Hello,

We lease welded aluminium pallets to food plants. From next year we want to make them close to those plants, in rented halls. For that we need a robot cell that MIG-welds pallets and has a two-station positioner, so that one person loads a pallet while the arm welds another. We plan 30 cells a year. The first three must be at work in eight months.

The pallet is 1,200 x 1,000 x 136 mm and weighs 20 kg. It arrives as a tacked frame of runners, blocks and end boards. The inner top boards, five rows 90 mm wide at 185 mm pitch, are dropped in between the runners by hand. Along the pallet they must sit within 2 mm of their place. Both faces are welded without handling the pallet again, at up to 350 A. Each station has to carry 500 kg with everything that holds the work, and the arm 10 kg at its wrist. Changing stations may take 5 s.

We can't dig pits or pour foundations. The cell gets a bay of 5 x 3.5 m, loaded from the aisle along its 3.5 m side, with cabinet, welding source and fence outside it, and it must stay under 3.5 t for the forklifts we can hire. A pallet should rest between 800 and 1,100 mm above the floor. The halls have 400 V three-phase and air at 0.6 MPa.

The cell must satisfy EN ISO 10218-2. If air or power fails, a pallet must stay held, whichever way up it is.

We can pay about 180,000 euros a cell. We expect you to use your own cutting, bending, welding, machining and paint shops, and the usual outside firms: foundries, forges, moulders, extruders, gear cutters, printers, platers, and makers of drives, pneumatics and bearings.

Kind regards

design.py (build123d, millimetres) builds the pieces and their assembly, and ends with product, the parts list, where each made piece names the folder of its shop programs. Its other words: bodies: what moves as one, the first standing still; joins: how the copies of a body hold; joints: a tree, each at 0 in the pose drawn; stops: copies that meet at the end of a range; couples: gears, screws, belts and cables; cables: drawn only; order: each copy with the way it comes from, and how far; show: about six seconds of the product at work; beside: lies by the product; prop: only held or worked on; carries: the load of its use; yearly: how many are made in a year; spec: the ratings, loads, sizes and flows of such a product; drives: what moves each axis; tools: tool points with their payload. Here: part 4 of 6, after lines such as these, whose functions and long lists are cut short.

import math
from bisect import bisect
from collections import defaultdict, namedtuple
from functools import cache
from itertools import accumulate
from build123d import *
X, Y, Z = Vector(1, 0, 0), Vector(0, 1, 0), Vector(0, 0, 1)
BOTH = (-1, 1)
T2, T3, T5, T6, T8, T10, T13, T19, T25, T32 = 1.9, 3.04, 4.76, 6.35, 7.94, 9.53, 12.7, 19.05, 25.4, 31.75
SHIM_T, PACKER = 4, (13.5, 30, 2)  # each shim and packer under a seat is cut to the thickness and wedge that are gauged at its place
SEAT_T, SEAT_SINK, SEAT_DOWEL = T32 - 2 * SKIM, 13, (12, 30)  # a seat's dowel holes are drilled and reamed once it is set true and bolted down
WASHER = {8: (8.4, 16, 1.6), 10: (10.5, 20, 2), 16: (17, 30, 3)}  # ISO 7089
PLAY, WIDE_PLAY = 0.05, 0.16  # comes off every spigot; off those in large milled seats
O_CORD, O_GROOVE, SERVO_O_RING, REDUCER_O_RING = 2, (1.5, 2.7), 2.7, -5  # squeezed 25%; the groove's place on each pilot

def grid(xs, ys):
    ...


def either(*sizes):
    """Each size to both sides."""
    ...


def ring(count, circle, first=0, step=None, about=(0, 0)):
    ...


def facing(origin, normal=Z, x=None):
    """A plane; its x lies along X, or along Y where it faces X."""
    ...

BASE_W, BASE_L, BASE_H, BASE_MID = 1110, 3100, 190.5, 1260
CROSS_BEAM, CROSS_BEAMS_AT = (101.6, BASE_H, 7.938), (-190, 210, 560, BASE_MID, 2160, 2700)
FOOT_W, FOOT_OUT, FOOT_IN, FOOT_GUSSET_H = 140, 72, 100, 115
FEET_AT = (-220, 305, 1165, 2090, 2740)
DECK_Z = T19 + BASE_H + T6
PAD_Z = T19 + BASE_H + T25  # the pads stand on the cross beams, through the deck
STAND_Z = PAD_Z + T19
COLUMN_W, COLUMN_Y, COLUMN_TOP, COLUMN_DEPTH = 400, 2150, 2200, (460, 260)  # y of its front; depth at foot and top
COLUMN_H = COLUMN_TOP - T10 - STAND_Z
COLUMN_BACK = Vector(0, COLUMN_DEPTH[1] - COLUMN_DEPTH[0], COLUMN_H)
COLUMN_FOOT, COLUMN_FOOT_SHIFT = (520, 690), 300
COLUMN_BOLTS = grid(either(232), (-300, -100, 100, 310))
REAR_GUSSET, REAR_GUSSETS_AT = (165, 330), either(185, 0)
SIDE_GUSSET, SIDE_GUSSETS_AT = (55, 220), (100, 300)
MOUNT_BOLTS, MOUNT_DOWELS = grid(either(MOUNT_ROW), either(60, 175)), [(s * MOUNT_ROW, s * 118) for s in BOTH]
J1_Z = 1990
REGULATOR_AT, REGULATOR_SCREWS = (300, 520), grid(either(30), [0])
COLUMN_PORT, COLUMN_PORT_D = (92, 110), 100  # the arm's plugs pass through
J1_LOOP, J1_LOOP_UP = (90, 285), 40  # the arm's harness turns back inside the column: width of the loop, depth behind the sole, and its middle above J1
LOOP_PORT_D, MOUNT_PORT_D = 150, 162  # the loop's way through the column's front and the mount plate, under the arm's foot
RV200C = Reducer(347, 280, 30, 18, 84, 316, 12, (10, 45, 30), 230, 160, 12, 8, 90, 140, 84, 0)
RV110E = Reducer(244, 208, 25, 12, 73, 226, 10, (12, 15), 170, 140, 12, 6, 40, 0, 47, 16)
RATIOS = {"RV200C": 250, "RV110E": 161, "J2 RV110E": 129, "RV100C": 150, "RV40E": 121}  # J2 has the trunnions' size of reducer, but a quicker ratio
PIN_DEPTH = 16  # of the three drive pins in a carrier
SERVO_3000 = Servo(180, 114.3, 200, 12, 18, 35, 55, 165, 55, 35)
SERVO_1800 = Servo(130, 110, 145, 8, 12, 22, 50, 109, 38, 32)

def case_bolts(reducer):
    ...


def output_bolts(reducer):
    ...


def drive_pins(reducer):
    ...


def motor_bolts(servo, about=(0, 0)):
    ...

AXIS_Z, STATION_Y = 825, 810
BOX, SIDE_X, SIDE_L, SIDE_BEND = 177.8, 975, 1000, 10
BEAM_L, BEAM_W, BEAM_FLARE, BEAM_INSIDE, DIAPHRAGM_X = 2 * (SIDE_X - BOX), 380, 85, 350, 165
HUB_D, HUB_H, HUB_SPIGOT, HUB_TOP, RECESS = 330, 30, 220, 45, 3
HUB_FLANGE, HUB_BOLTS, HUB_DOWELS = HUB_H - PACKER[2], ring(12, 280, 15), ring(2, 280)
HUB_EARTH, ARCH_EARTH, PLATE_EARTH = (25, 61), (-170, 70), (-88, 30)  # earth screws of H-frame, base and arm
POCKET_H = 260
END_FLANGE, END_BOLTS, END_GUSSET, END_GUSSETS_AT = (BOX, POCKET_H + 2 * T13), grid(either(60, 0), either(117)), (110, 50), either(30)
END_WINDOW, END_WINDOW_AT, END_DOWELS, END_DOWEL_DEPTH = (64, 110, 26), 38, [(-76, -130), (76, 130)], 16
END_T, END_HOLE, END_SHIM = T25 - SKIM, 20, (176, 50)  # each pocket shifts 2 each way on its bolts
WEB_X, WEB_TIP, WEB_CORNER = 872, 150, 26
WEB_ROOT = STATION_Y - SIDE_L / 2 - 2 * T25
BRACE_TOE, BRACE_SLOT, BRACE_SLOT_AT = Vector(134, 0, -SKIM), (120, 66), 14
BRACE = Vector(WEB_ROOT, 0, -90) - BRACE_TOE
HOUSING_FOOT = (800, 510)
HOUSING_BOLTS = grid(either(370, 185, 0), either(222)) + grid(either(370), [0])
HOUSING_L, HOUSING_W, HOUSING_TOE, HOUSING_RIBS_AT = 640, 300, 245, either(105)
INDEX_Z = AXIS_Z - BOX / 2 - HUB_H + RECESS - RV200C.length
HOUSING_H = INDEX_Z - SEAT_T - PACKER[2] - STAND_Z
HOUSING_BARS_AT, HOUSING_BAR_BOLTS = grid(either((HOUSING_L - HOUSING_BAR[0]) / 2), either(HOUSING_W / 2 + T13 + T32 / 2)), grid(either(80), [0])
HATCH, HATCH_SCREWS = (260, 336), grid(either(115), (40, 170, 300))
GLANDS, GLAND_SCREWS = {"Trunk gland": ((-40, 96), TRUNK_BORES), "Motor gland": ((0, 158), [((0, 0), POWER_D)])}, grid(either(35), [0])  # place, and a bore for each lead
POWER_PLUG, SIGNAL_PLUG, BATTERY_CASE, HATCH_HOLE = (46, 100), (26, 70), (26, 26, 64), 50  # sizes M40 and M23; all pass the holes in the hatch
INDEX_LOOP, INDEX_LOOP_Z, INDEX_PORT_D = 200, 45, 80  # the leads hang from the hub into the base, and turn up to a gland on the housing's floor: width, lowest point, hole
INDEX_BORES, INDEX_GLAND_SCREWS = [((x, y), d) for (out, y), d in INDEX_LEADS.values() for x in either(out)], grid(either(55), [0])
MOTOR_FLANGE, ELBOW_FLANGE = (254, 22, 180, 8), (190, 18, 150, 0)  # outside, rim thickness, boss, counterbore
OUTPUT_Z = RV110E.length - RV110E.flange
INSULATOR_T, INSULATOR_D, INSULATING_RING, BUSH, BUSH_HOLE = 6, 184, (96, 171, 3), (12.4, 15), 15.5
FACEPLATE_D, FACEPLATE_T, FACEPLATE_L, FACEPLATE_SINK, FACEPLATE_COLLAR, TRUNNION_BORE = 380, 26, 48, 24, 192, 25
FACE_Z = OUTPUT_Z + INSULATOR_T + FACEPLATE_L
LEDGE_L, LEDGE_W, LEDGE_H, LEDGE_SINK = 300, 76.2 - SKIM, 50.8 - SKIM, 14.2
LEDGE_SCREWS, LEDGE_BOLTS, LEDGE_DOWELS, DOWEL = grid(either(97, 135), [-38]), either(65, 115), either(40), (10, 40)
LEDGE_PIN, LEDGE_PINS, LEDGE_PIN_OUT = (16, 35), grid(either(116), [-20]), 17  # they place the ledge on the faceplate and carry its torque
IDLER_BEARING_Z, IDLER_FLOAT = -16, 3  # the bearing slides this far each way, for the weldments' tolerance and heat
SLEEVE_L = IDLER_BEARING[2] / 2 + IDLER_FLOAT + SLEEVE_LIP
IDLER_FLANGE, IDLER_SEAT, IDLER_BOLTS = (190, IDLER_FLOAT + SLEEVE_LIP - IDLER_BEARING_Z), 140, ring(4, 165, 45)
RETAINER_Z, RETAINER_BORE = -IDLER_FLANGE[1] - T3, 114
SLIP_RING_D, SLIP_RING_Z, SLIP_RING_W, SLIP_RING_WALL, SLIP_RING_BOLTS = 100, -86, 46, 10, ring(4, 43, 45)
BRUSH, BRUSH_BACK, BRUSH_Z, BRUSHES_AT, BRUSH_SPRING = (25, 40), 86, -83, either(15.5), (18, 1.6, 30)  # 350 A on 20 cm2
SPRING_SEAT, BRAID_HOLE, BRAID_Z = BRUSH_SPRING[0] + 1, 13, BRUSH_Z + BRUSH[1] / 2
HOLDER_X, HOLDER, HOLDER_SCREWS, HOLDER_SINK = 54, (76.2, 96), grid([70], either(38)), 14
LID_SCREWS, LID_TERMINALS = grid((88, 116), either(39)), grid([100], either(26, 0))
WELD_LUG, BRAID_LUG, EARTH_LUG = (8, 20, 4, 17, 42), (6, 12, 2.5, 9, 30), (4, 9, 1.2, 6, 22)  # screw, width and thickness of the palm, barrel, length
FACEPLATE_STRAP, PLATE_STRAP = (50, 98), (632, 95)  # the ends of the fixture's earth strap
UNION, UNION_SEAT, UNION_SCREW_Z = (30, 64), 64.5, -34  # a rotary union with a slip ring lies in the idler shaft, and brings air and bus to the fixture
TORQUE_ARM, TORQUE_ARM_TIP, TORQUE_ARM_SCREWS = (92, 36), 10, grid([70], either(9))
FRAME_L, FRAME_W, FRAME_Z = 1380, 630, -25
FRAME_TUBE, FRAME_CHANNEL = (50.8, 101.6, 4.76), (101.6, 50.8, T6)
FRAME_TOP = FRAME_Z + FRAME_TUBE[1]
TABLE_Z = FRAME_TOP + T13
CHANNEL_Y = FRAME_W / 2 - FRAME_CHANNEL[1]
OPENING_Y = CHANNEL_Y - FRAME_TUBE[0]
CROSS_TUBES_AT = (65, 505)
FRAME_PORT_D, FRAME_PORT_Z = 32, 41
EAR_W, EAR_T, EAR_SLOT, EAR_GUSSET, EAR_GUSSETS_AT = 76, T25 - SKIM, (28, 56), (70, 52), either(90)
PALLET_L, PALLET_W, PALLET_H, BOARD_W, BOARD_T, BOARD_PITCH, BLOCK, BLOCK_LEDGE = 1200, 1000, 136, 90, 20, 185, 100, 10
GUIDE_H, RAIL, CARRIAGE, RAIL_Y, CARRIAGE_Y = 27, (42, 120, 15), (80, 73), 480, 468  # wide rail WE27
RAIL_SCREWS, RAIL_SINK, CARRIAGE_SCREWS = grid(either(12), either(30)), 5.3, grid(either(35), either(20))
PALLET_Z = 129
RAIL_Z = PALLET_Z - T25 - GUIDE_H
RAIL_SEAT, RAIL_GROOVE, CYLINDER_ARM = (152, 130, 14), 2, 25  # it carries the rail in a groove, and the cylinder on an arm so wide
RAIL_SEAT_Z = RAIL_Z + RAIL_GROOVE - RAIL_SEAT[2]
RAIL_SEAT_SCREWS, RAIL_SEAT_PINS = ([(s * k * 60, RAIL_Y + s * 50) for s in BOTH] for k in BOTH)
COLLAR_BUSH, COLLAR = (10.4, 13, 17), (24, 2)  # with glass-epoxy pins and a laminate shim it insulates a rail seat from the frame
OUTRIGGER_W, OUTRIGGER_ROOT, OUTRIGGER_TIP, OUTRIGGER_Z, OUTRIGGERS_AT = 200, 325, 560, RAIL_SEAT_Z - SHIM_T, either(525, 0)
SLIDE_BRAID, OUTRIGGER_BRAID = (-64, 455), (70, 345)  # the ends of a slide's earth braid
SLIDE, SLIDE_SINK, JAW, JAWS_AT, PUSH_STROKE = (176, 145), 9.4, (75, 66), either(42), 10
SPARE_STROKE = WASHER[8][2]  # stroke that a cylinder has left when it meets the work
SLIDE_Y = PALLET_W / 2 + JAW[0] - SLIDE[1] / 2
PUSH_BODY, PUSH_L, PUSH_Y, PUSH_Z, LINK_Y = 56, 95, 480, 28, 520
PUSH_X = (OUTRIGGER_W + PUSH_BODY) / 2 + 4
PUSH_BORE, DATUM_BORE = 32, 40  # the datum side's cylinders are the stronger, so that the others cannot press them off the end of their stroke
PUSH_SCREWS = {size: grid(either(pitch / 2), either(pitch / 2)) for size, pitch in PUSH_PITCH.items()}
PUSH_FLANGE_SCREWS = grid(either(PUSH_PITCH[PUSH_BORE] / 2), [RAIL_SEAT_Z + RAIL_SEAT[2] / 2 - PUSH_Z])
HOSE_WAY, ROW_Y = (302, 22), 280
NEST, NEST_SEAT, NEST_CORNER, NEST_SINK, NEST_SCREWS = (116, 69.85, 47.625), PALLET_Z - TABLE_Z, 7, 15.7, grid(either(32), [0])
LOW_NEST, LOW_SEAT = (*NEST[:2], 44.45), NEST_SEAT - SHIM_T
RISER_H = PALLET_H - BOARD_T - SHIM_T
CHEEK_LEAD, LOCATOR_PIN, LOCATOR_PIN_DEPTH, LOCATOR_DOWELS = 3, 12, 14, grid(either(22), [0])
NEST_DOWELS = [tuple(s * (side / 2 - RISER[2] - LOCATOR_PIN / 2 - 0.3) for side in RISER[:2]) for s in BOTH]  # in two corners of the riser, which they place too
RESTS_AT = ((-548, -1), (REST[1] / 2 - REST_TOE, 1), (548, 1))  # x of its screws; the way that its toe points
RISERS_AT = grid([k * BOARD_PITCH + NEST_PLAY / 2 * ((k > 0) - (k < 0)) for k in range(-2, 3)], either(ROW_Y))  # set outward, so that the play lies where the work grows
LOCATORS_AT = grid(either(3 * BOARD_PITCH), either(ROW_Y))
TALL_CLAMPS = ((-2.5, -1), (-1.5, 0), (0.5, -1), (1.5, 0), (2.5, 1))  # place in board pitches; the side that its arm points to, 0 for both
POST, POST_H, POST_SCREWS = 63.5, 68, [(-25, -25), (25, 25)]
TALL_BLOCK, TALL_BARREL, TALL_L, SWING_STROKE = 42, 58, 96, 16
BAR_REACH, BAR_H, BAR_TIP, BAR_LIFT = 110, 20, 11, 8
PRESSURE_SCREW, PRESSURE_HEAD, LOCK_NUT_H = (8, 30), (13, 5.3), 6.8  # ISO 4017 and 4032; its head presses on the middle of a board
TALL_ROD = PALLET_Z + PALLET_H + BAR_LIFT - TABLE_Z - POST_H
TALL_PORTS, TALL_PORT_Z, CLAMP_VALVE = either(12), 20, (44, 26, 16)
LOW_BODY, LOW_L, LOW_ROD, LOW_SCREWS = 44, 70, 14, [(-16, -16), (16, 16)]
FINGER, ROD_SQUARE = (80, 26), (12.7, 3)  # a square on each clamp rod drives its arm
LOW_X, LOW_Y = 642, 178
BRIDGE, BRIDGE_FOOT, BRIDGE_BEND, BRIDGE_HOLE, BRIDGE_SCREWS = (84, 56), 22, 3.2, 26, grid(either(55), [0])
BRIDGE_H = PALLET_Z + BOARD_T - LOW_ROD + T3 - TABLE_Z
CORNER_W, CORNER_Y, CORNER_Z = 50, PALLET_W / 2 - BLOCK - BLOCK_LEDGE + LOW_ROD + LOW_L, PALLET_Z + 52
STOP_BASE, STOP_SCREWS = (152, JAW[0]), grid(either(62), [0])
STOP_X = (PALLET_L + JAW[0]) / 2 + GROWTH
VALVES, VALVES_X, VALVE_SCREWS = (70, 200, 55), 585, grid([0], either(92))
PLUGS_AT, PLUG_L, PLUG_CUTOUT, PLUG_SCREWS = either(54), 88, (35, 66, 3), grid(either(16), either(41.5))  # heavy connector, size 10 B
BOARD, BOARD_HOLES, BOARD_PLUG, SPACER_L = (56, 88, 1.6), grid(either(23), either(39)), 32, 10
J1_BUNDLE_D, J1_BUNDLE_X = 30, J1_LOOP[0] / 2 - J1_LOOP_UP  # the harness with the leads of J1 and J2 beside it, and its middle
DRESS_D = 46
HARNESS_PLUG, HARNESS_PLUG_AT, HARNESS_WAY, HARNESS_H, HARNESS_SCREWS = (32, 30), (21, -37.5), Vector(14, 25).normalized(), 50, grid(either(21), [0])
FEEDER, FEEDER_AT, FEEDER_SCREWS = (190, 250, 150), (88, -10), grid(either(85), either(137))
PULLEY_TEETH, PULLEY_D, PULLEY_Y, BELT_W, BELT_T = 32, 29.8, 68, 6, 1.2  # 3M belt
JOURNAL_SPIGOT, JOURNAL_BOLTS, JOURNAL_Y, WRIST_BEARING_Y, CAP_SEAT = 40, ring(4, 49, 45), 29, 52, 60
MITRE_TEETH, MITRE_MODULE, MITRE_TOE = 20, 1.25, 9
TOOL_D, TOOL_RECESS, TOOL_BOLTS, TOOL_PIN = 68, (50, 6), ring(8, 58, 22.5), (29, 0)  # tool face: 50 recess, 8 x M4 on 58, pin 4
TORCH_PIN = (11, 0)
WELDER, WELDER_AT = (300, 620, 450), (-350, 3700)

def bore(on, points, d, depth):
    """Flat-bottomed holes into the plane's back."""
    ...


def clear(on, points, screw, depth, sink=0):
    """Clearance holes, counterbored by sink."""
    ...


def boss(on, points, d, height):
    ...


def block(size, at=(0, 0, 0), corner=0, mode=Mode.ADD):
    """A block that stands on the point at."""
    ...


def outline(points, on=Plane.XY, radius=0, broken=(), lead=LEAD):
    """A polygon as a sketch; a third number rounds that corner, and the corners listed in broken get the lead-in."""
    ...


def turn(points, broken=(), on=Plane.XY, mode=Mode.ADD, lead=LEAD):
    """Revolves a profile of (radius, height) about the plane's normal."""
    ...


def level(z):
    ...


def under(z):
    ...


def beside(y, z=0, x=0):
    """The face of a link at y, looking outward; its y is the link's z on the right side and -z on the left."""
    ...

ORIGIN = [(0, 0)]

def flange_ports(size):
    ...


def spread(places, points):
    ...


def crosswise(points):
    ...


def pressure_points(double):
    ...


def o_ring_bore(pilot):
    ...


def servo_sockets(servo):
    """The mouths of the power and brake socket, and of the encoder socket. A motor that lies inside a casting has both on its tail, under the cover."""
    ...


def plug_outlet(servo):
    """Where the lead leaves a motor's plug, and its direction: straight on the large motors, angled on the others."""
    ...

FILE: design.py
def make_belt(centres):
    with BuildPart() as belt:
        with BuildSketch(), Locations((centres / 2, 0)):
            SlotCenterToCenter(centres, PULLEY_D + 2 * BELT_T)
            SlotCenterToCenter(centres, PULLEY_D, mode=Mode.SUBTRACT)
        extrude(amount=BELT_W)
    return belt.part


def make_mitre_gear():
    r, m, lean = MITRE_MODULE * MITRE_TEETH / 2, MITRE_MODULE, math.sqrt(0.5)
    half = math.pi * m / 4 - 0.12
    flank = [(-1.5 * m, half + 0.1), (-0.5 * m, half + 0.1), (0, half), (0.45 * m, half - 0.24), (0.9 * m, half - 0.56)]
    heel = [Vector(r + h * lean, side * w, r - h * lean) for side, run in ((1, flank), (-1, flank[::-1])) for h, w in run]
    tooth = Solid.make_loft([Wire.make_polygon([p * f for p in heel]) for f in (MITRE_TOE / r, 1)], ruled=True)
    root, toe = (r - 1.25 * m * lean, r + 1.25 * m * lean), MITRE_TOE / r
    with BuildPart() as gear:
        turn([(4, root[1] * toe), (root[0] * toe, root[1] * toe), root, (root[0], 16), (9, 16), (9, JOURNAL_Y - 1), (5.2, JOURNAL_Y - 1), (5.2, JOURNAL_Y), (4, JOURNAL_Y)])
        with PolarLocations(0, MITRE_TEETH, 90 / MITRE_TEETH):
            add(tooth)
        bore(facing((9, 0, JOURNAL_Y - 6), X), ORIGIN, 3, 6)
    return gear.part


def check_valve(on):
    """Stands on both ports of a swing clamp, with push-in branch fittings. Only the releasing air opens it, so a burnt tube doesn't free the clamp."""
    with BuildSketch(on) as plan:
        RectangleRounded(*CLAMP_VALVE[:2], 2)
    extrude(plan.sketch, CLAMP_VALVE[2])
    boss(on.offset(CLAMP_VALVE[2]), ORIGIN, 8, 2)  # hand release


def make_low_valve():
    with BuildPart() as valve:
        check_valve(Plane.XY)
    return valve.part


def make_tall_cylinder():
    with BuildPart() as cylinder:
        block((POST, POST, TALL_BLOCK), corner=3)
        turn([(0, 0), (TALL_BARREL / 2, 0), (TALL_BARREL / 2, TALL_L, 2), (0, TALL_L)])
        check_valve(beside(POST / 2, TALL_PORT_Z))
        bore(level(TALL_L), ORIGIN, 20.1, TALL_L - 10)
        bore(level(20 + SWING_STROKE), ORIGIN, 50, 10 + SWING_STROKE + SPARE_STROKE)
        clear(level(TALL_BLOCK), POST_SCREWS, 6, TALL_BLOCK)
    return cylinder.part


def make_low_cylinder():
    with BuildPart() as cylinder:
        block((LOW_BODY, LOW_BODY, LOW_L), corner=4)
        bore(level(LOW_L), ORIGIN, 16.1, LOW_L - 10)
        bore(level(20 + SWING_STROKE), ORIGIN, 32, 10 + SWING_STROKE + SPARE_STROKE)
        bore(level(LOW_L), LOW_SCREWS, 5, LOW_L)
    return cylinder.part


def make_piston(d, rod, start, end, square=0):
    with BuildPart() as piston:
        turn([(0, start), (d / 2 - PLAY, start), (d / 2 - PLAY, start + 10), (rod / 2, start + 10), (rod / 2, end), (0, end)])
        if square:
            with BuildSketch(level(end)):
                Rectangle(ROD_SQUARE[0] - 0.1, ROD_SQUARE[0] - 0.1)
                Circle(rod / 2, mode=Mode.INTERSECT)
            extrude(amount=square)
        bore(level(end + square), ORIGIN, 8, 16 + square)
    return piston.part


def make_push_cylinder(size):
    with BuildPart() as cylinder:
        block((PUSH_BODY, PUSH_BODY, PUSH_L), (0, 0, -PUSH_L), 1)
        with Locations(*[(x, y, -PUSH_L / 2) for x, y in grid(either(PUSH_BODY / 2), either(8)) + grid(either(10), [PUSH_BODY / 2])]):
            Box(5, 5, PUSH_L, mode=Mode.SUBTRACT)  # grooves for reed switches
        bore(Plane.XY, ORIGIN, 16.1, 60)
        bore(level(PUSH_STROKE - 50), ORIGIN, size, 10 + PUSH_STROKE)
        bore(Plane.XY, PUSH_SCREWS[size], 6, 16)
    return cylinder.part

def rail_section(play):
    half, height = RAIL[0] / 2 + play, RAIL[2] + play
    side = [(half, 0), (half, 7 + play), (half - 2, 7 + play), (half - 2, 11 - play), (half, 11 - play), (half, height)]
    return outline(side + [(-x, z) for x, z in side[::-1]], Plane.XZ)


def make_guide_rail():
    with BuildPart() as rail:
        extrude(rail_section(0), RAIL[1] / 2, both=True)
        clear(level(RAIL[2]), RAIL_SCREWS, 4, RAIL[2], RAIL_SINK)
    return rail.part


def make_guide_carriage():
    with BuildPart() as carriage:
        block((*CARRIAGE, GUIDE_H - 4), (0, 0, 4))
        extrude(rail_section(PLAY), RAIL[1], both=True, mode=Mode.SUBTRACT)
        bore(level(GUIDE_H), CARRIAGE_SCREWS, 6, GUIDE_H)
    return carriage.part


def make_valve_block():
    with BuildPart() as valves:
        block((*VALVES[:2], 20))
        for y in either(15, 45):
            block((VALVES[0] - 8, 24, VALVES[2]), (0, y, 0), 2)
        clear(level(20), VALVE_SCREWS, 6, 20)
    return valves.part


def make_regulator():
    with BuildPart() as unit:
        block((80, 30, 4))
        block((44, 44, 70), corner=4)
        turn([(0, -110), (12, -105), (19, -85), (19, 0), (15, 0), (15, 60), (0, 60)], on=facing((0, 0, 44), Y))
        boss(level(70), ORIGIN, 40, 16)
        clear(level(4), REGULATOR_SCREWS, 6, 4)
    return unit.part


def make_air_coupler():
    with BuildPart() as nipple:
        turn([(0, 0), (9, 0), (9, 22), (6, 22), (6, 32), (4.5, 33), (4.5, 36), (6, 37), (5, 45), (0, 45)])
    return nipple.part


DUMP_VALVE = (36, 100, 28)
DUMP_INLET, DUMP_OUTLETS, DUMP_VENTS = Vector(-40, 0, 14), [Vector(40, y, 14) for y in either(11)], grid(either(22), [0])
DUMP_COIL = Vector(0, -66, 62)


def make_dump_valve():
    with BuildPart() as valve:
        block(DUMP_VALVE, corner=2)
        for port in (DUMP_INLET, *DUMP_OUTLETS):
            boss(facing(port, -port.X * X, Y), ORIGIN, 15, abs(port.X))
    return valve.part


def make_dump_coil():
    with BuildPart() as coil:
        block((32, 32, DUMP_VALVE[2] + 4), (0, DUMP_COIL.Y, 0), 2)
        block((26, 26, DUMP_COIL.Z), (0, DUMP_COIL.Y, 0), 3)
    return coil.part


def make_silencer():
    with BuildPart() as silencer:
        turn([(0, 0), (9, 0), (9, 10), (7, 34, 3), (0, 34)])
    return silencer.part


def make_pallet():
    rows, deck = either((PALLET_W - BLOCK) / 2, 0), PALLET_H - BOARD_T
    with BuildPart() as pallet:
        for y, z in grid(rows, (0, deck)):
            block((PALLET_L, BLOCK, BOARD_T), (0, y, z))
        for k, z in grid(range(-3, 4), [deck]) + grid(either(3), [0]):
            block((BOARD_W, PALLET_W, BOARD_T), (k * BOARD_PITCH, 0, z))
        for x, y in grid(either((PALLET_L - BLOCK) / 2, 0), rows):
            block((BLOCK, BLOCK, PALLET_H), (x, y, 0), 6)
            if x:  # the end blocks stand out beside the runners, and carry the top end boards
                block((BLOCK, BLOCK + BLOCK_LEDGE * (1 if y else 2), deck - BOARD_T), (x, y - math.copysign(BLOCK_LEDGE / 2, y) * bool(y), BOARD_T), 6)
    return pallet.part


def make_socket():
    with BuildPart() as socket:
        block((43, 93, 4), corner=4)
        block((43, 73, 29), corner=5)
        block((33, 62, 4), (0, 0, -4), 2)
        boss(facing((-25, 0, 18), X), grid(either(22), [0]), 9, 50)  # pivots of the latches
        for side in BOTH:
            for x in (-25, 22):
                extrude(outline([(side * 15, 12), (side * 28, 12), (side * 54, 30), (side * 54, 38), (side * 15, 38)], Plane.YZ.offset(x), 3), 3)
            boss(facing((-25, side * 50, 34), X), ORIGIN, 6, 50)
        clear(level(4), PLUG_SCREWS, 4, 4)
    return socket.part


def make_plug():
    with BuildPart() as plug:
        extrude(outline([(-36.5, 0), (36.5, 0), (36.5, 18), (28, 56, 8), (-28, 56, 8), (-36.5, 18)], Plane.YZ), 21.5, both=True)
        turn([(0, 50), (18, 50), (18, 66), (15, 66), (15, 70), (17, 70), (17, PLUG_L, 5), (0, PLUG_L)])
    return plug.part


def make_round_plug(d, length):
    r = d / 2
    with BuildPart() as plug:
        turn([(0, 0), (r - 4, 0), (r - 2, 12), (r - 2, length - 24), (r, length - 24), (r, length), (r - 2, length), (r - 2, length - 10), (0, length - 10)])
    return plug.part


def make_battery_case():
    with BuildPart() as case:
        block(BATTERY_CASE, corner=3)
    return case.part


def make_harness_connector():
    d, length = HARNESS_PLUG
    with BuildPart() as connector:
        block((52, 16, 4), corner=3)
        block((20, 12, HARNESS_H))
        boss(facing((0, -length / 2, HARNESS_H), Y), ORIGIN, d, length)
        clear(level(4), HARNESS_SCREWS, 4, 4)
    return connector.part


def make_mains_plug():
    with BuildPart() as plug:  # IEC 60309, 32 A
        turn([(0, 0), (17, 0), (20, 35), (33, 60), (33, 105), (28.5, 105), (28.5, 150), (26, 150), (26, 108), (0, 108)])
        boss(level(108), ring(4, 30), 6, 38)
    return plug.part


def make_spacer():
    with BuildPart() as spacer:
        with BuildSketch():
            RegularPolygon(2.75, 6, major_radius=False)
        extrude(amount=SPACER_L)
        boss(under(0), ORIGIN, 3, 4.5)
        bore(level(SPACER_L), ORIGIN, 3, 6)
    return spacer.part


CLAMP_BASE, CLAMP_STUD = 14, 9
CLAMP_EYE = Vector(0, 0, DRESS_D / 2 + CLAMP_BASE)


def stud_clamp(d, room):
    eye = Vector(0, 0, d / 2 + CLAMP_BASE)
    with BuildPart() as clamp:
        block((24, 20, CLAMP_BASE), corner=4)
        boss(facing(eye - 10 * Y, Y), ORIGIN, d + 10, 20)
        bore(facing(eye + 10 * Y, Y), ORIGIN, d + room, 20)
        boss(under(0), ORIGIN, 8, CLAMP_STUD)
    return clamp.part


def make_conduit_clamp():
    return stud_clamp(DRESS_D, 3)


def make_harness_clamp():
    return stud_clamp(J1_BUNDLE_D, 0)


SPOOL_SEAT = facing((-16, FEEDER[1] / 2 + 120, 120), -X)
FEEDER_INLET, FEEDER_OUTLET = Vector(-FEEDER[0] / 2 - 12, -60, 85), Vector(-55, -FEEDER[1] / 2 - 28, 75)


def make_feeder():
    width, length, height = FEEDER
    with BuildPart() as feeder:
        extrude(outline([(-length / 2, 10), (length / 2, 10), (length / 2, height, 6), (25 - length / 2, height, 10), (-length / 2, height - 25, 10)], Plane.YZ), width / 2, both=True)
        for x in either(FEEDER_SCREWS[0][0]):
            block((20, length + 40, 10), (x, 0, 0), 3)
        boss(facing(FEEDER_OUTLET, Y), ORIGIN, 44, 30)  # Euro torch socket
        boss(facing((0, -length / 2, 0), -Y), [(10, 45), (45, 45), (60, 100)], 16, 12)  # gas, control and inching
        extrude(outline([(length / 2, 40), (length / 2 + 150, 95, 20), (length / 2 + 150, 145, 20), (length / 2, 110)], Plane.YZ.offset(-10)), 6)
        turn([(0, -6), (32, -6), (32, 0), (25, 0), (25, 55), (32, 55), (30, 66), (0, 66)], on=SPOOL_SEAT)  # spindle and nut
        boss(facing(FEEDER_INLET, X), ORIGIN, DRESS_D + 6, 14)
        clear(level(10), FEEDER_SCREWS, 6, 10)
    return feeder.part


def make_spool():
    with BuildPart() as spool:
        turn([(25, 0), (100, 0), (100, 3), (88, 3), (88, 52), (100, 52), (100, 55), (25, 55)])
    return spool.part


def make_collision_sensor():
    recess = (TOOL_RECESS[0] - PLAY) / 2
    with BuildPart() as sensor:
        turn([(0, 0), (20, 0), (20, -3), (recess, -3), (recess, 0), (36, 0), (36, 62, 5), (17, 62), (17, 95), (0, 95)])
        clear(level(62), TOOL_BOLTS[::2], 4, 62, 10)
        bore(level(95), ORIGIN, 8, 16)
        boss(under(0), [TOOL_PIN], 4 - PLAY, 5)  # pins that clock it on the flange, and the torch on it
        boss(level(95), [TORCH_PIN], 5 - PLAY, 6)
    return sensor.part


TORCH_BACK, TORCH_NECK, TORCH_NOZZLE = Vector(-135, 0, -75), Vector(-60, 0, 195), Vector(-26, 0, 285)


def make_torch():
    along, neck = facing(TORCH_BACK, (TORCH_NECK - TORCH_BACK).normalized(), Y), TORCH_NOZZLE - TORCH_NECK
    with BuildPart() as torch:
        turn([(0, 0), (17, 0), (20, 35), (29, 60, 20), (29, 175, 40), (22, 215), (20, 262), (14, 266), (14, 284), (0, 284)], on=along)
        boss(facing(along.from_local_coords((0, 0, 115)), -Y), ORIGIN, 40, 48)  # pull motor
        boss(facing(TORCH_NECK, neck.normalized(), Y), ORIGIN, 19, neck.length)
        extrude(outline([(21, -20, 18), (21, 20, 18), (-85, 13), (-85, -13)], level(95)), 24)
        clear(level(119), ORIGIN, 8, 24, 6)
        bore(under(95), [TORCH_PIN], 5, 8)
    return torch.part


def make_nozzle():
    with BuildPart() as nozzle:
        turn([(0, 0), (13, 0), (13, 14), (11.5, 16), (11.5, 40), (9.5, 54), (8, 54), (9.5, 22), (3, 22), (2.5, 53), (0, 53)])
    return nozzle.part


def make_welder_case():
    width, length, height = WELDER
    with BuildPart() as case:
        extrude(outline([(-width / 2, 0), (width / 2, 0), (width / 2, height - 30, 25), (-width / 2, height - 30, 25)], Plane.XZ), length / 2 - 50, both=True)
    return case.part


def make_welder_end():
    width, height = WELDER[0] / 2 + 4, WELDER[2] + 50
    with BuildPart() as end:
        extrude(outline([(-width, 0), (width, 0), (width - 10, height, 60), (10 - width, height, 60)]), 50)
        extrude(outline([(38 - width, height - 72), (width - 38, height - 72), (width - 40, height - 24, 30), (40 - width, height - 24, 30)]), 50, mode=Mode.SUBTRACT)
        fillet(end.faces().sort_by(Axis.Z)[-1].outer_wire().edges(), 10)
        for y in range(90, 200, 22):
            block((210, 10, 8), (0, y, 42), mode=Mode.SUBTRACT)  # louvres
        boss(level(50), grid(either(80), [45]), 36, 12)
    return end.part


def make_welder_panel():
    with BuildPart() as panel:
        extrude(outline([(-110, 0), (-105, -180, 85), (105, -180, 85), (110, 0)]), 3)
        boss(level(3), grid(either(38), [-80]), 32, 16)
        boss(level(3), grid(either(20, 60), [-135]), 14, 4)
        for x in either(42):
            block((60, 26, 1), (x, -34, 2), mode=Mode.SUBTRACT)
    return panel.part


# ---- Where each copy goes, on which body, and in what order
PLACES, BODIES = defaultdict(list), defaultdict(list, frame=[])
JOINS, JOINTS, COUPLES, DRIVES, STOPS = [], [], [], [], []
HERE = Location()


def numbers(vector):
    return [round(v, 6) for v in vector]


def spot(frame, point=(0, 0, 0)):
    return numbers((frame * Pos(*point)).position)


def way(frame, direction=Z):
    return numbers((frame * Pos(*direction)).position - frame.position)


def placed(place):
    return Location(place) if isinstance(place, Plane) else place


class Bench:
    """A group that is built aside. Its steps are given in its frame, and its copies go on its body."""

    def __init__(self, name, on_body, frame=HERE, steps=None):
        self.name, self.body, self.frame, self.steps = name, on_body, placed(frame), [] if steps is None else steps

    def at(self, place=HERE, on_body=None):
        """The same group, worked on from another frame or body."""
        return Bench(self.name, on_body or self.body, self.frame * placed(place), self.steps)

    def copy(self, piece, place=HERE, on_body=None):
        PLACES[piece].append(self.frame * placed(place))
        name = f"{piece}-{len(PLACES[piece])}"
        BODIES[on_body or self.body].append(name)
        return name

    def bring(self, names, side=Z, travel=300):
        self.steps.append({"put": names, "from": way(self.frame, side), "travel": travel} if self.steps else {"put": names})
        return names

    def put(self, piece, place=HERE, side=Z, weld=(), travel=300):
        name = self.bring([self.copy(piece, place)], side, travel)[0]
        JOINS.extend([name, other, "weld"] for other in weld)  # MAG fillet welds
        return name

    def take(self, group, side=Z, travel=500):
        self.steps.append({"group": group.name, "steps": group.steps})
        self.steps.append({"put": ["@" + group.name], "from": way(self.frame, side), "travel": travel})

    def screws(self, d, length, on, points=ORIGIN, travel=0, aside=None):
        """Screws whose heads bear on the plane."""
        self.several(f"Screw M{d}x{length}", on, points, travel or length + 10, aside)

    def several(self, piece, on, points, travel=40, aside=None):
        """aside is where they come from before they go in along their axis."""
        names = self.bring([self.copy(piece, Location(on) * Pos(*p)) for p in points], on.z_dir, travel)
        if aside:
            self.steps[-1] = {"put": names, "path": [way(self.frame, on.z_dir * travel), way(self.frame, aside * 600)]}
        return names

    def dowels(self, piece, on, points, depth, *seats, travel=0, aside=None):
        """Pins that are pressed so deep into the plane's back."""
        pins = self.several(piece, on.offset(-depth), points, travel or depth + 20, aside)
        JOINS.extend([pin, seat_, "press"] for pin, seat_ in grid(pins, seats))

    def packers(self, on, points):
        self.several("Packer", on, points)
        return on.offset(PACKER[2])

    def buffers(self, piece, size, on, points, screw_length):
        self.several(piece, on, points)
        self.screws(size.screw, screw_length, on.offset(size.length - size.screw), points)

    def grommet(self, hole, on, wall):
        JOINS.append([self.put(f"Grommet {hole}", on, on.z_dir, travel=25), wall, "press"])

    def lug(self, piece, size, on, length):
        """Screws a cable lug down; returns the last stretch of its cable."""
        screw, _, thickness, barrel, end = size
        self.put(piece, on, on.z_dir, travel=30)
        self.screws(screw, length, on.offset(thickness))
        return [(self.body, (self.frame * Location(on) * Pos(x, 0, barrel / 2)).position) for x in (end + 34, end - 2)]

    def set_screw(self, d, length, shaft, z):
        self.put(f"Set screw M{d}x{length}", facing((shaft / 2 - 0.5 + length, 0, z), X), X, travel=length + 10)

    def joint(self, name, moves, kind="hinge", axis=Z, **more):
        JOINTS.append({"name": name, "type": kind, "on": self.body, "moves": moves, "at": spot(self.frame), "axis": way(self.frame, axis), **more})
        return JOINTS[-1]


def servo_group(axis, kind, servo, seat_):
    """A motor on a bench of its own, with its rotor on a hinge."""
    group = Bench(f"{axis} motor", seat_.body, seat_.frame)
    sockets = [Location(socket) * Rot(0, 0, PLUG_TURNS.get(axis, 0)) for socket in servo_sockets(servo)]
    parts = [group.copy(f"{kind} stator"), group.copy(f"{kind} rotor", on_body=f"{axis} rotor"), group.copy(f"{kind} brake"), group.copy(f"{kind} encoder")]
    MOTORS[axis] = group.bring(parts + [group.copy(f"{kind} plug", socket) for socket in sockets])[:2]
    MOTOR_PLUGS[axis] = [(group.body, group.frame * socket, *plug_outlet(servo)) for socket in sockets]
    group.joint(f"{axis} rotor", f"{axis} rotor")
    return group


def fit_geared_servo(axis, kind, servo, size, seat_):
    """The motor goes on with its O-ring and its input gear, which a key drives; the screw only keeps the gear on."""
    group = servo_group(axis, kind, servo, seat_)
    group.put(f"O ring {o_ring_bore(servo.pilot)}", level(SERVO_O_RING), travel=80)
    shaft = group.at(on_body=f"{axis} rotor")
    gear = shaft.put(f"{size} input gear")
    shaft.bring([shaft.copy("Screw M6x16", level(servo.reach + 2))], travel=100)
    seat_.take(group, -Z, 160)
    seat_.screws(servo.screw, {180: 35, 130: 25, 100: 20}[servo.frame], under(-servo.lip), motor_bolts(servo))
    return gear


def fit_reducer(size, reducer, case, output, side=Z, pin=None):
    """The drive pins are pressed in on the bench, with an anvil under the carrier's bare back, so that the main bearings take none of the force."""
    unit = case if reducer is RV200C else Bench(f"{case.body} to {output.body} reducer", case.body, case.frame)
    inside = [unit.copy(f"{size} main bearing", level(z)) for z in (-8, 25)] + [unit.copy(f"{size} lip seal", level(reducer.length - 12))]
    carrier = unit.bring([output.copy(f"{size} carrier"), unit.copy(f"{size} case"), *inside])[0]
    if pin:
        Bench(unit.name, output.body, output.frame, unit.steps).dowels(pin, level(reducer.length), drive_pins(reducer), PIN_DEPTH, carrier)
    if unit is not case:
        unit.put(f"O ring {o_ring_bore(reducer.pilot)}", level(REDUCER_O_RING), -Z, travel=80)
        case.take(unit, side, 300)
    return carrier


def fit_motor_flange(case, piece, size, reducer, side=Z):
    case.put(piece, HERE, side)
    case.several("Grease plug", under(-reducer.seat), flange_ports(size), 20)


def geared(follows, axis, ratio, fast, slow):
    COUPLES.append({"follows": follows, "drive": axis, "ratio": ratio, "between": [fast, slow], "unit": True})


MOTORS, MOTOR_PLUGS, OPENED, LUGS, ARM_FLANGES, BRAIDS = {}, {}, {}, {}, {}, []
PLUG_TURNS = {"J4": 180, "J5": 90, "J6": -90}  # the angled plugs point toward their leads
LOADED = "E3"  # the station that holds the pallet


def build_base(cell):
    mid_z, inner = T19 + BASE_H / 2, BASE_W / 2 - T13
    sides, beams, decks = {}, {}, []
    for sx in BOTH:
        for sy in BOTH:
            meets = [beam for y, beam in beams.items() if sy * (y - BASE_MID) >= 0] + ([sides[sx, -1]] if sy > 0 else [])
            sides[sx, sy] = cell.put("Base side", facing((sx * inner, BASE_MID, mid_z), sx * X, sy * Y), sx * X, meets)
        beams = beams or {y: cell.put("Cross beam", facing((-inner, y, mid_z), X), Z, [sides[-1, 1 if y > BASE_MID else -1]]) for y in CROSS_BEAMS_AT}
    for sy in BOTH:
        walls = [sides[sx, sy] for sx in BOTH]
        end = cell.put("Base end", facing((0, BASE_MID + sy * (BASE_L / 2 - T13), mid_z), sy * Y), sy * Y, walls)
        pad_y, pad_l = (COLUMN_Y + COLUMN_FOOT_SHIFT, COLUMN_FOOT[1]) if sy > 0 else (0, HOUSING_FOOT[1])
        cell.put("Column pad" if sy > 0 else "Housing pad", Pos(0, pad_y, PAD_Z - T25), Z, [beam for y, beam in beams.items() if abs(y - pad_y) < pad_l / 2])
        below = [beam for y, beam in beams.items() if sy * (y - BASE_MID) >= 0]
        decks.append(cell.put("Column deck" if sy > 0 else "Deck", Pos(0, BASE_MID + sy * BASE_L / 4, DECK_Z - T6), Z, [*walls, end, *below, *decks]))
    for sx, y in grid(BOTH, FEET_AT):
        wall, toe = sides[sx, 1 if y > BASE_MID else -1], cell.at(facing((sx * BASE_W / 2, y, 0), Z, sx * X))
        foot = toe.put("Base foot", HERE, X, [wall])
        for across in either((FOOT_W - T13) / 2):
            toe.put("Foot gusset", facing((0, across, T19), -Y), X, [wall, foot])


def build_column(cell):
    column, half = Bench("column", "frame", Pos(0, COLUMN_Y, STAND_Z)), COLUMN_W / 2
    foot = column.put("Column foot", Pos(0, COLUMN_FOOT_SHIFT, -T19))
    front = column.put("Column front", facing((0, T10, 0), -Y), -Y, [foot])
    bars = [column.put("Mount bar", facing((0, T10 + T25, J1_Z - STAND_Z), -Y, s * X), Y, [front]) for s in BOTH]
    sides = [column.put("Column side", facing((x, 0, 0), X), s * X, [foot, front, bar]) for s, x, bar in zip(BOTH, (-half, half - T10), bars)]
    slope = facing((0, COLUMN_DEPTH[0], 0), COLUMN_BACK.cross(X), -X)
    back = column.put("Column back", slope, Y, [foot, *sides])
    cap = column.put("Column cap", Pos(0, COLUMN_DEPTH[1] / 2, COLUMN_H), Z, [front, *sides])
    for x in REAR_GUSSETS_AT:
        column.put("Rear gusset", facing((x, COLUMN_DEPTH[0] + T10 * COLUMN_BACK.length / COLUMN_H, 0), X), Y, [foot, back])
    for (s, side), y in grid(zip(BOTH, sides), SIDE_GUSSETS_AT):
        column.put("Side gusset", facing((s * half, y, 0), -s * Y, s * X), s * X, [foot, side])
    column.grommet(LOOP_PORT_D, facing((0, 0, J1_Z + J1_LOOP_UP - STAND_Z), -Y), front)
    mount = column.at(column.packers(facing((0, 0, J1_Z - STAND_Z), -Y), MOUNT_BOLTS))
    plate = mount.put("Mount plate")
    mount.screws(12, 45, level(SEAT_T - SEAT_SINK), MOUNT_BOLTS)
    mount.dowels("Dowel 12x30", Plane.XY, MOUNT_DOWELS, PACKER[2] + T10, plate, front, travel=60)
    column.grommet(COLUMN_PORT_D, facing((0, COLUMN_DEPTH[1] / 2, COLUMN_H + T10)), cap)
    column.at(slope).grommet(COLUMN_PORT_D, facing((-COLUMN_PORT[0], COLUMN_PORT[1], T10)), back)
    cell.take(column)
    cell.screws(16, 40, facing((0, COLUMN_Y + COLUMN_FOOT_SHIFT, STAND_Z)), COLUMN_BOLTS)
    wall = cell.at(REGULATOR)
    wall.put("Regulator")
    wall.screws(6, 12, level(4), REGULATOR_SCREWS)
    cell.at(COLUMN_CLAMP).put("Conduit clamp")


def build_turntable(cell):
    housing = Bench("turntable", "frame", Pos(0, 0, STAND_Z))
    foot = housing.put("Housing foot", Pos(0, 0, -T19))
    halves = [housing.at(Rot(0, 0, a)) for a in (0, 180)]
    walls = [half.put("Housing wall", facing((0, -HOUSING_W / 2, 0), -Y), -Y, [foot]) for half in halves]
    ends = [half.put(end, facing((HOUSING_L / 2, 0, 0), X), X, [foot, *walls]) for half, end in zip(halves, ("Housing arch", "Housing end"))]
    bars = []
    for x, y in HOUSING_BARS_AT:
        out, wall = math.copysign(1, y) * Y, walls[y > 0]
        rib = housing.put("Housing rib", facing(HOUSING_RIBS_AT[x > 0] * X + (HOUSING_W / 2 + T13) * out, out.cross(Z), out), out, [foot, wall])
        bars.append(housing.put("Housing bar", Pos(x, y, HOUSING_H - T25), out, [wall, rib, ends[x < 0]]))
    housing.put("Index gland", Pos(-INDEX_LOOP, 0, 0))
    housing.screws(6, 16, facing((-INDEX_LOOP, 0, 6)), INDEX_GLAND_SCREWS)
    lid = housing.at(housing.packers(level(HOUSING_H), spread(HOUSING_BARS_AT, HOUSING_BAR_BOLTS)))
    top = lid.put("Housing top")
    lid.screws(12, 40, level(SEAT_T - SEAT_SINK), spread(HOUSING_BARS_AT, HOUSING_BAR_BOLTS))
    for at, bar in zip(HOUSING_BARS_AT, bars):
        lid.dowels("Dowel 12x30", Plane.XY, [at], (SEAT_DOWEL[1] + PACKER[2]) / 2, top, bar, travel=60)
    cell.take(housing)
    cell.screws(16, 40, level(STAND_Z), HOUSING_BOLTS[:-1])
    head = Bench("index gearhead", "frame", Pos(0, 0, INDEX_Z))
    carrier = fit_reducer("RV200C", RV200C, head, head.at(on_body="H frame"))
    gear = fit_geared_servo("E1", "Servo 3000", SERVO_3000, "RV200C", head.at(INDEX_MOTOR))
    cell.take(head)
    cell.screws(12, 55, level(INDEX_Z + RV200C.flange), case_bolts(RV200C))
    arch = cell.at(facing((HOUSING_L / 2 + T13, 0, STAND_Z), X))
    arch.put("Service hatch")
    arch.screws(8, 16, level(T6), HATCH_SCREWS)
    cell.screws(16, 40, level(STAND_Z), HOUSING_BOLTS[-1:])
    for gland, (at, _) in GLANDS.items():
        arch.put(gland, Pos(*at, T6))
        arch.screws(6, 12, facing((*at, T6 + 6)), GLAND_SCREWS)
    LUGS["base"] = arch.lug("Earth lug", EARTH_LUG, facing((*ARCH_EARTH, 0), Z, Y), 6)
    head.joint("E1", "H frame", range=[-180, 180])
    geared("E1 rotor", "E1", RATIOS["RV200C"], gear, carrier)


def build_h_frame(cell):
    frame, low = Bench("H frame", "H frame"), AXIS_Z - BOX / 2
    bottom = frame.put("Beam bottom", level(low))
    doubler = frame.put("Hub doubler", level(low + T10), Z, [bottom])
    webs = [frame.put("Beam web", facing((0, s * BEAM_INSIDE / 2, AXIS_Z), s * Y), Z, [bottom, doubler]) for s in BOTH]
    for s in BOTH:
        frame.put("Diaphragm", facing((s * DIAPHRAGM_X, 0, AXIS_Z), s * X), Z, [bottom, doubler, *webs])
    top = frame.put("Beam top", level(low + BOX - T10), Z, webs)
    arms = {}
    for s in BOTH:
        back = frame.put("Side arm back", facing((s * BEAM_L / 2, 0, AXIS_Z), s * X), s * X, [bottom, top, *webs])
        arms[s] = [frame.put("Side arm", facing((s * SIDE_X, 0, AXIS_Z), -s * X, -s * Y), s * X, [back]), back]
    for (axis, station), (web, pocket) in grid(STATIONS.items(), (("Drive web", DRIVE_END), ("Idler web", IDLER_END))):
        end = frame.at(station * pocket)
        arm = arms[1 if end.frame.position.X > 0 else -1]
        flange = ARM_FLANGES[axis, web] = end.put("Arm flange", POCKET_ROOT.offset(-2 * T25), -X, arm)
        for s, across in grid(BOTH, END_GUSSETS_AT):
            end.put("Arm gusset", facing((WEB_ROOT + 2 * T25, s * BOX / 2, POCKET_ROOT.origin.Z + across), s * Z), s * Y, [flange, arm[0]])
    below = frame.at(frame.packers(under(low), HUB_BOLTS))
    disc = frame.put("Beam hub", level(low - HUB_H), -Z)
    below.screws(12, 45, level(HUB_FLANGE - SEAT_SINK), HUB_BOLTS)
    below.dowels("Dowel 12x30", Plane.XY, HUB_DOWELS, PACKER[2] + T10, disc, bottom, travel=60)
    cell.take(frame)
    hub = cell.at(level(low - HUB_H + HUB_TOP), "H frame")
    hub.screws(12, 60, Plane.XY, output_bolts(RV200C))
    LUGS["H frame"] = hub.lug("Earth lug", EARTH_LUG, facing(HUB_EARTH, Z, -X), 6)
    hub.put("Index gland")
    hub.screws(6, 16, level(6), INDEX_GLAND_SCREWS)


def fit_pocket(end, axis, web):
    pocket = Bench(f"{axis} {web.split()[0].lower()} pocket", end.body, end.frame)
    plates = [pocket.put("Pocket flange", POCKET_ROOT.offset(-END_T))]
    plates.append(pocket.put(web, HERE, -X, plates))
    ribs = [pocket.put("Pocket rib", facing((0, s * (POCKET_H + T13) / 2, 0), -Y), s * Y, plates) for s in BOTH]
    up = way(end.frame, Y)[2]
    pocket.put("Pocket brace", facing(BRACE_TOE + BRACE / 2, Y.cross(BRACE), -up * BRACE), -Z, ribs)
    end.bring([end.copy("Pocket shim", Location(POCKET_ROOT.offset(-END_T - SHIM_T)) * Rot(0, 0, a)) for a in (0, 180)], -X)
    end.take(pocket, -X)
    back = facing(POCKET_ROOT.offset(-2 * T25).origin, X, Z)
    end.several("Washer M16", back, END_BOLTS, 190, -Z)
    end.screws(16, 55, back.offset(WASHER[16][2]), END_BOLTS, 190, -Z)
    end.dowels("Dowel", back, [(-x, y) for x, y in END_DOWELS], END_T + SHIM_T + END_DOWEL_DEPTH, ARM_FLANGES[axis, web], plates[0], travel=190, aside=-Z)


def fit_faceplate(shaft, carrier=None):
    """On a reducer's carrier it is insulated, and three glass-epoxy pins drive it; on the idler shaft it lies bare."""
    floor, bolts = level(FACE_Z - FACEPLATE_SINK), output_bolts(RV110E)
    if carrier:
        shaft.put("Insulator", level(OUTPUT_Z))
    plate = shaft.put("Faceplate", level(OUTPUT_Z + INSULATOR_T))
    if carrier:
        shaft.put("Insulating ring", floor)
        shaft.several("Insulating bush", level(OUTPUT_Z), bolts, 70)
        floor = floor.offset(INSULATING_RING[2])
    shaft.put("Clamp ring", floor)
    shaft.screws(12, 55 if carrier else 45, floor.offset(T6), bolts, 100, Y)
    shaft.dowels("Dowel 16x35", level(FACE_Z), LEDGE_PINS, LEDGE_PIN[1] - LEDGE_PIN_OUT, plate)
    shaft.put("Ledge", level(FACE_Z))
    shaft.screws(12, 80, level(FACE_Z + LEDGE_W - LEDGE_SINK), LEDGE_SCREWS, 120, Y)


def fit_weld_return(idler, axis):
    """Two sprung brushes; only their braids move with them, and the return cable is screwed to the lid."""
    idler.put("Brush holder", level(BRUSH_Z), -Z)
    idler.screws(6, 60, under(BRUSH_Z + HOLDER_SINK), HOLDER_SCREWS, 90)
    lid = under(BRUSH_Z - T13)
    for y in BRUSHES_AT:
        idler.put("Brush spring", facing((BRUSH_BACK, y, BRAID_Z), X), -X)
        idler.steps[-1] = {"put": idler.steps[-1]["put"], "path": [way(idler.frame, -20 * X), way(idler.frame, -200 * Z)]}
        idler.put("Brush", facing((0, 0, BRAID_Z), y * Z), -Z)
    idler.put("Brush lid", level(BRUSH_Z - T13), -Z)
    idler.screws(5, 25, lid, LID_SCREWS)
    LUGS[axis, "braids"] = [idler.lug("Braid lug", BRAID_LUG, facing((*at, lid.origin.Z), -Z), 12) for at in LID_TERMINALS[::2]]
    LUGS[axis] = idler.lug("Weld lug", WELD_LUG, facing((*LID_TERMINALS[1], lid.origin.Z), -Z), 16)

def build_station(cell, axis):
    station, table = cell.at(STATIONS[axis], "H frame"), f"{axis} fixture"
    drive, idler = station.at(DRIVE_END), station.at(IDLER_END)
    fit_pocket(drive, axis, "Drive web")
    carrier = fit_reducer("RV110E", RV110E, drive.at(level(-RV110E.flange)), drive.at(level(-RV110E.flange), table), -Z, "Insulating pin")
    fit_motor_flange(drive.at(level(-RV110E.flange)), "Motor flange", MOTOR_FLANGE, RV110E, -Z)
    drive.screws(10, 60, under(MOTOR_FLANGE[3] - RV110E.flange - MOTOR_FLANGE[1]), case_bolts(RV110E))
    gear = fit_geared_servo(axis, "Servo 1800", SERVO_1800, "RV110E", drive.at(TRUNNION_MOTOR))
    drive.joint(axis, table, range=[-180, 180])
    geared(f"{axis} rotor", axis, RATIOS["RV110E"], gear, carrier)
    fit_faceplate(drive.at(on_body=table), carrier)

    fit_pocket(idler, axis, "Idler web")
    idler.put("Idler housing", HERE, -Z)
    shaft = idler.at(Rot(0, 0, 180), table)
    idler.put("Bearing sleeve", under(2 * SLEEVE_L - IDLER_FLANGE[1]), -Z)
    idler.bring([idler.copy("Idler bearing outer", level(IDLER_BEARING_Z)), shaft.copy("Idler bearing inner", level(IDLER_BEARING_Z))], -Z)
    idler.put("Bearing sleeve", level(-IDLER_FLANGE[1]), -Z)
    idler.put("Bearing retainer", level(RETAINER_Z), -Z)
    idler.screws(10, 45, under(RETAINER_Z), IDLER_BOLTS)
    shaft.put("Idler shaft")
    idler.bring([shaft.copy("Rotary union body"), idler.copy("Rotary union stem")], -Z)
    shaft.set_screw(5, 8, UNION[0], UNION_SCREW_Z)
    shaft.put("Slip ring", HERE, -Z)
    shaft.screws(6, 20, under(SLIP_RING_Z), SLIP_RING_BOLTS)
    fit_weld_return(idler, axis)
    idler.put("Torque arm", level(BRUSH_Z - T13 - T10), -Z)
    idler.screws(5, 20, under(BRUSH_Z - T13 - T10), TORQUE_ARM_SCREWS)
    fit_faceplate(shaft)

    mount = station.at(FIXTURE, table)
    rows = either(WEB_X - FACE_Z - LEDGE_W / 2)
    mount.bring([mount.copy("Ear shim", Pos(x, 0, -SHIM_T) * Rot(0, 0, a)) for x, a in grid(rows, (0, 180))])
    mount.take(build_fixture(axis, Bench(table, table, mount.frame)))
    for s, x in zip(BOTH, rows):
        ear = mount.at(Pos(x, 0, EAR_T))
        ear.dowels("Dowel", Plane.XY, grid([0], LEDGE_DOWELS), DOWEL[1] + SHIM_T, f"Ledge-{len(PLACES['Ledge']) - (s < 0)}")
        ear.screws(16, 50, Plane.XY, grid([0], LEDGE_BOLTS))
    LUGS[axis, "faceplate"] = shaft.lug("Weld lug", WELD_LUG, facing((*FACEPLATE_STRAP, FACE_Z), Z, -X), 16)


def swing_cylinder(seat_, axis, kind, swing, side=Z, valves=()):
    """A swing clamp lifts its arm and turns it off the work; 0.6 MPa. valves is where the check valve of a low one stands."""
    name = f"{axis} clamp {sum(j['name'].startswith(f'{axis} clamp') for j in JOINTS) + 1}"
    pair = seat_.bring([seat_.copy(f"{kind} cylinder"), seat_.copy(f"{kind} piston", on_body=name), *(seat_.copy("Low valve", place) for place in valves)], side)[:2]
    ends = [swing] if axis == LOADED else [swing, -swing * SPARE_STROKE / SWING_STROKE]  # on a pallet the arm stops short of the stroke's end
    seat_.joint(name, name, "screw", range=[min(0, *ends), max(0, *ends)], pitch=360 * SWING_STROKE / swing)
    torque = round({"Tall": 980, "Low": 360}[kind] * SWING_STROKE / 1000 / math.radians(abs(swing)), 1)
    DRIVES.append({"joint": name, "by": pair, "rated": torque, "peak": torque, "speed": 300})
    STOPS.extend({"joint": name, "at": end, "between": pair} for end in ends)
    OPENED[name] = swing
    return name


def corner_seat(side):
    return facing((side * (SLIDE[0] + CORNER_W) / 2, CORNER_Y, CORNER_Z), -Y)


def fit_jaws(bench, y, z, base):
    """Two jaws behind a plate, whose face lies at y."""
    plate = bench.put("Jaw plate", facing((0, y + T10, z), -Y), Z, [base])
    for x in JAWS_AT:
        bench.put("Jaw", facing((x, y, z), X), Z, [base, plate])
    return plate


def fit_rail_seat(rig, outrigger):
    """Its shim brings the slide into the plane of the nests, and it is dowelled with the jaws on their line. Nothing that conducts joins it to the frame."""
    top = level(RAIL_SEAT_Z + RAIL_SEAT[2])
    rig.put("Rail shim", level(OUTRIGGER_Z))
    plate = rig.put("Rail seat", level(RAIL_SEAT_Z))
    rig.several("Collar bush", top, RAIL_SEAT_SCREWS)
    rig.several("Washer M10", top.offset(COLLAR[1]), RAIL_SEAT_SCREWS)
    rig.screws(10, 35, top.offset(COLLAR[1] + WASHER[10][2]), RAIL_SEAT_SCREWS)
    rig.dowels("Insulating dowel", level(OUTRIGGER_Z), RAIL_SEAT_PINS, T13, plate, outrigger, travel=60)


def fit_pusher(rig, axis, name, corner, datum, arms):
    """The slide on an outrigger, which pushes a pallet's runner and block home. At a corner it carries the block's clamp.
    Those of the datum side close first, to the end of their stroke, which a shim sets; the others press the work against them."""
    moving, mouth = rig.at(on_body=name), facing((PUSH_X, PUSH_Y, PUSH_Z), Y, -X)
    rig.put("Guide rail", Pos(0, RAIL_Y, RAIL_Z))
    rig.screws(4, 20, facing((0, RAIL_Y, RAIL_Z + RAIL[2] - RAIL_SINK)), RAIL_SCREWS)
    moving.put("Guide carriage", Pos(0, CARRIAGE_Y, RAIL_Z), Y)
    drive = Bench(f"{name} cylinder", rig.body, rig.frame * Location(mouth))
    kind, flange, size, pull, push = ("Datum", "Datum flange", DATUM_BORE, 630, 750) if datum else ("Push", "Cylinder flange", PUSH_BORE, 360, 480)
    pair = drive.bring([drive.copy(f"{kind} cylinder"), drive.copy(f"{kind} piston", level(0 if datum else SPARE_STROKE), name)])
    drive.put(flange, travel=60)
    drive.screws(6, 16, level(T6), PUSH_SCREWS[size])
    rig.take(drive, Y, 300)
    rig.screws(6, 16, mouth.offset(T6), PUSH_FLANGE_SCREWS)
    pusher = Bench(name, name, rig.frame)
    slide = pusher.put("Pusher slide", Pos(0, SLIDE_Y, PALLET_Z - T25))
    jaws = fit_jaws(pusher, PALLET_W / 2, PALLET_Z, slide)
    pusher.put("Pusher link", facing((0, LINK_Y + T13, 0), -Y), X, [slide])
    home = 0 if datum else -SPARE_STROKE
    ends = {home + PUSH_STROKE: pair, **({0: [jaws, "Pallet-1"]} if home and axis == LOADED else {home: pair})}
    stroke = rig.at(Pos(0, CARRIAGE_Y, RAIL_Z + 10)).joint(name, name, "slide", Y, range=sorted(ends))
    if corner:
        lying = pusher.at(corner_seat(corner))
        lying.put("Corner plate", level(-T13), Y, [slide])
        clamp = swing_cylinder(lying, axis, "Low", -90 * corner, valves=[facing((corner * LOW_BODY / 2, 0, LOW_L / 2), corner * X, Z)])
        stroke["after"] = {clamp: OPENED[clamp]}
        lying.screws(5, 25, under(-T13), [(x, -y) for x, y in LOW_SCREWS])
        arms.append((rig.at(corner_seat(corner)).at(facing((0, 0, LOW_L + LOW_ROD), Z, -corner * X), clamp), "Clamp finger"))
    BRAIDS.append((pusher.lug("Weld lug", WELD_LUG, facing((*SLIDE_BRAID, PALLET_Z - T25), -Z, -Y), 16), rig,
                   rig.lug("Weld lug", WELD_LUG, facing((*OUTRIGGER_BRAID, OUTRIGGER_Z), Z, -X), 16)))
    rig.take(pusher)
    moving.screws(6, 30, facing((0, CARRIAGE_Y, PALLET_Z - SLIDE_SINK)), CARRIAGE_SCREWS)
    if datum:
        moving.put("Washer M8", facing((PUSH_X, LINK_Y, PUSH_Z), -Y), -Z, travel=60)
    moving.screws(8, 25, facing((PUSH_X, LINK_Y + T13, PUSH_Z), Y))
    OPENED[name] = max(ends)
    DRIVES.append({"joint": name, "by": pair, "rated": pull, "peak": push, "speed": 100})
    STOPS.extend({"joint": name, "at": end, "between": meeting} for end, meeting in ends.items())


def fit_clamp_arm(rod, piece):
    """Returns what presses on the work. The pressure screws are set on a pallet until each bears, and locked."""
    if piece == "Clamp finger":
        finger = rod.put(piece, travel=40)
        rod.screws(8, 25, level(T13))
        return finger
    arm, tips = Bench(f"{rod.body} arm", rod.body, rod.frame), pressure_points(piece == "Clamp bar")
    arm.put(piece, facing((0, 0, 0), -Y))
    screws = arm.several("Pressure screw", under(PRESSURE_HEAD[1] - BAR_LIFT), tips)
    arm.several("Lock nut", level(BAR_TIP), tips)
    rod.take(arm, travel=40)
    rod.screws(8, 30, level(BAR_H))
    return screws[0]


def build_fixture(axis, fixture):
    inside, mid = FRAME_L / 2 - T13, (FRAME_Z + FRAME_TOP) / 2
    halves = [fixture.at(Rot(0, 0, a)) for a in (0, 180)]
    ends = [fixture.put("Frame end", facing((inside, 0, 0), X))]
    tubes = [half.put("Frame tube", facing((-inside, OPENING_Y + FRAME_TUBE[0] / 2, mid), X), Z, ends) for half in halves]
    for x in either(*CROSS_TUBES_AT):
        fixture.put("Frame cross tube", facing((x, OPENING_Y, mid), -Y), Z, tubes)
    channels = [half.put("Frame channel", facing((0, CHANNEL_Y, mid), Y), Y, [tube, *ends]) for half, tube in zip(halves, tubes)]
    ends.append(halves[1].put("Frame end", facing((inside, 0, 0), X), X, tubes + channels))
    for half, end in zip(halves, ends):
        ear = half.put("Frame ear", Pos(FRAME_L / 2, 0, 0), X, [end])
        for y in EAR_GUSSETS_AT:
            half.put("Ear gusset", facing((FRAME_L / 2, y, EAR_T), -Y), X, [end, ear])
    plate = fixture.put("Tooling plate", level(FRAME_TOP), Z, tubes + ends)
    rigs = [(half.at(Pos(x, 0, 0)), channel, corner) for half, channel in zip(halves, channels) for corner, x in enumerate(OUTRIGGERS_AT, -1)]
    outriggers = []
    for rig, channel, _ in rigs:
        ribs = [rig.put("Outrigger rib", facing((x, 0, 0), X), Y, [channel]) for x in (-OUTRIGGER_W / 2, OUTRIGGER_W / 2 - T13)]
        outriggers.append(rig.put("Outrigger", level(OUTRIGGER_Z - T13), Y, ribs))
    arms = []
    for k, ((rig, _, corner), outrigger) in enumerate(zip(rigs, outriggers), 1):
        fit_rail_seat(rig, outrigger)
        fit_pusher(rig, axis, f"{axis} pusher {k}", corner, k <= len(OUTRIGGERS_AT), arms)
    fixture.grommet(FRAME_PORT_D, facing((inside, 0, FRAME_PORT_Z), -X), ends[0])
    valves = fixture.at(facing((VALVES_X, 0, FRAME_TOP), -Z))
    valves.put("Valve block")
    valves.screws(6, 30, level(20), VALVE_SCREWS)

    for x, y in RISERS_AT + LOCATORS_AT:
        rise, stand = RISER_H * ((x, y) in RISERS_AT), fixture.at(Pos(x, y, TABLE_Z))
        stand.dowels("Dowel 12x140" if rise else "Dowel 12x30", Plane.XY, NEST_DOWELS, T13, plate)
        if rise:
            stand.put("Riser", Rot(0, 0, 180 * (y < 0)))
        stand.put("Nest shim", level(rise))
        stand.put("Nest" if rise else "Low nest", Pos(0, 0, rise + SHIM_T) * Rot(0, 0, 180 * ((y if rise else x) < 0)))
        stand.screws(10, 150 if rise else 35, level(rise + SHIM_T + (NEST_SEAT if rise else LOW_SEAT) - NEST_SINK), NEST_SCREWS)
    for x, toe in RESTS_AT:
        rest = fixture.at(facing((x, 0, TABLE_Z), Z, -toe * Y))
        rest.dowels("Dowel 12x30", Plane.XY, crosswise(LOCATOR_DOWELS), T13, plate)
        rest.put("Rest shim")
        rest.put("Runner rest", level(SHIM_T))
        rest.screws(10, 35, level(SHIM_T + LOW_SEAT - NEST_SINK), NEST_SCREWS)
    LUGS[axis, "plate"] = fixture.lug("Weld lug", WELD_LUG, facing((*PLATE_STRAP, TABLE_Z)), 16)
    for (k, side), y in grid(TALL_CLAMPS, either(ROW_Y)):
        post = fixture.at(facing((k * BOARD_PITCH, y, TABLE_Z), Z, (side or 1) * X))
        post.put("Clamp post")
        clamp = swing_cylinder(fixture.at(facing((k * BOARD_PITCH, y, TABLE_Z + POST_H), Z, y * X)), axis, "Tall", -90 if side * y > 0 else 90)
        post.screws(6, 120, level(POST_H + TALL_BLOCK), POST_SCREWS)
        arms.append((post.at(level(POST_H + TALL_ROD), clamp), "Clamp arm" if side else "Clamp bar"))
    for k, half in enumerate(halves, 1):
        sole = facing((STOP_X, 0, TABLE_Z), Z, -Y)
        stop = Bench(f"{axis} end stop {k}", half.body, half.frame * Location(sole))
        fit_jaws(stop, -JAW[0] / 2, T19, stop.put("Stop base"))
        half.dowels("Dowel 12x24", sole, LOCATOR_DOWELS, T13, plate)
        half.take(stop)
        half.screws(10, 30, sole.offset(T19), STOP_SCREWS)
        for s in BOTH:
            place = facing((LOW_X, s * LOW_Y, TABLE_Z), Z, Y)
            bridge = Bench(f"{axis} low clamp {2 * k - (s < 0)}", half.body, half.frame * Location(place))
            bridge.put("Clamp bridge")
            clamp = swing_cylinder(bridge.at(level(BRIDGE_H - T3 - LOW_L)), axis, "Low", -90 * s, -Z, [facing((0, 0, 0), -Z, Y)])
            bridge.screws(5, 12, level(BRIDGE_H), LOW_SCREWS)
            half.take(bridge)
            half.screws(6, 12, place.offset(T3), BRIDGE_SCREWS)
            arms.append((half.at(facing((LOW_X, s * LOW_Y, PALLET_Z + BOARD_T), Z, -X), clamp), "Clamp finger"))
    if axis == LOADED:
        fixture.put("Pallet", level(PALLET_Z))  # the clamp arms are set on a pallet
    for rod, piece in arms:
        tip = fit_clamp_arm(rod, piece)
        if axis == LOADED:
            STOPS.append({"joint": rod.body, "at": 0, "between": [tip, "Pallet-1"]})
    return fixture
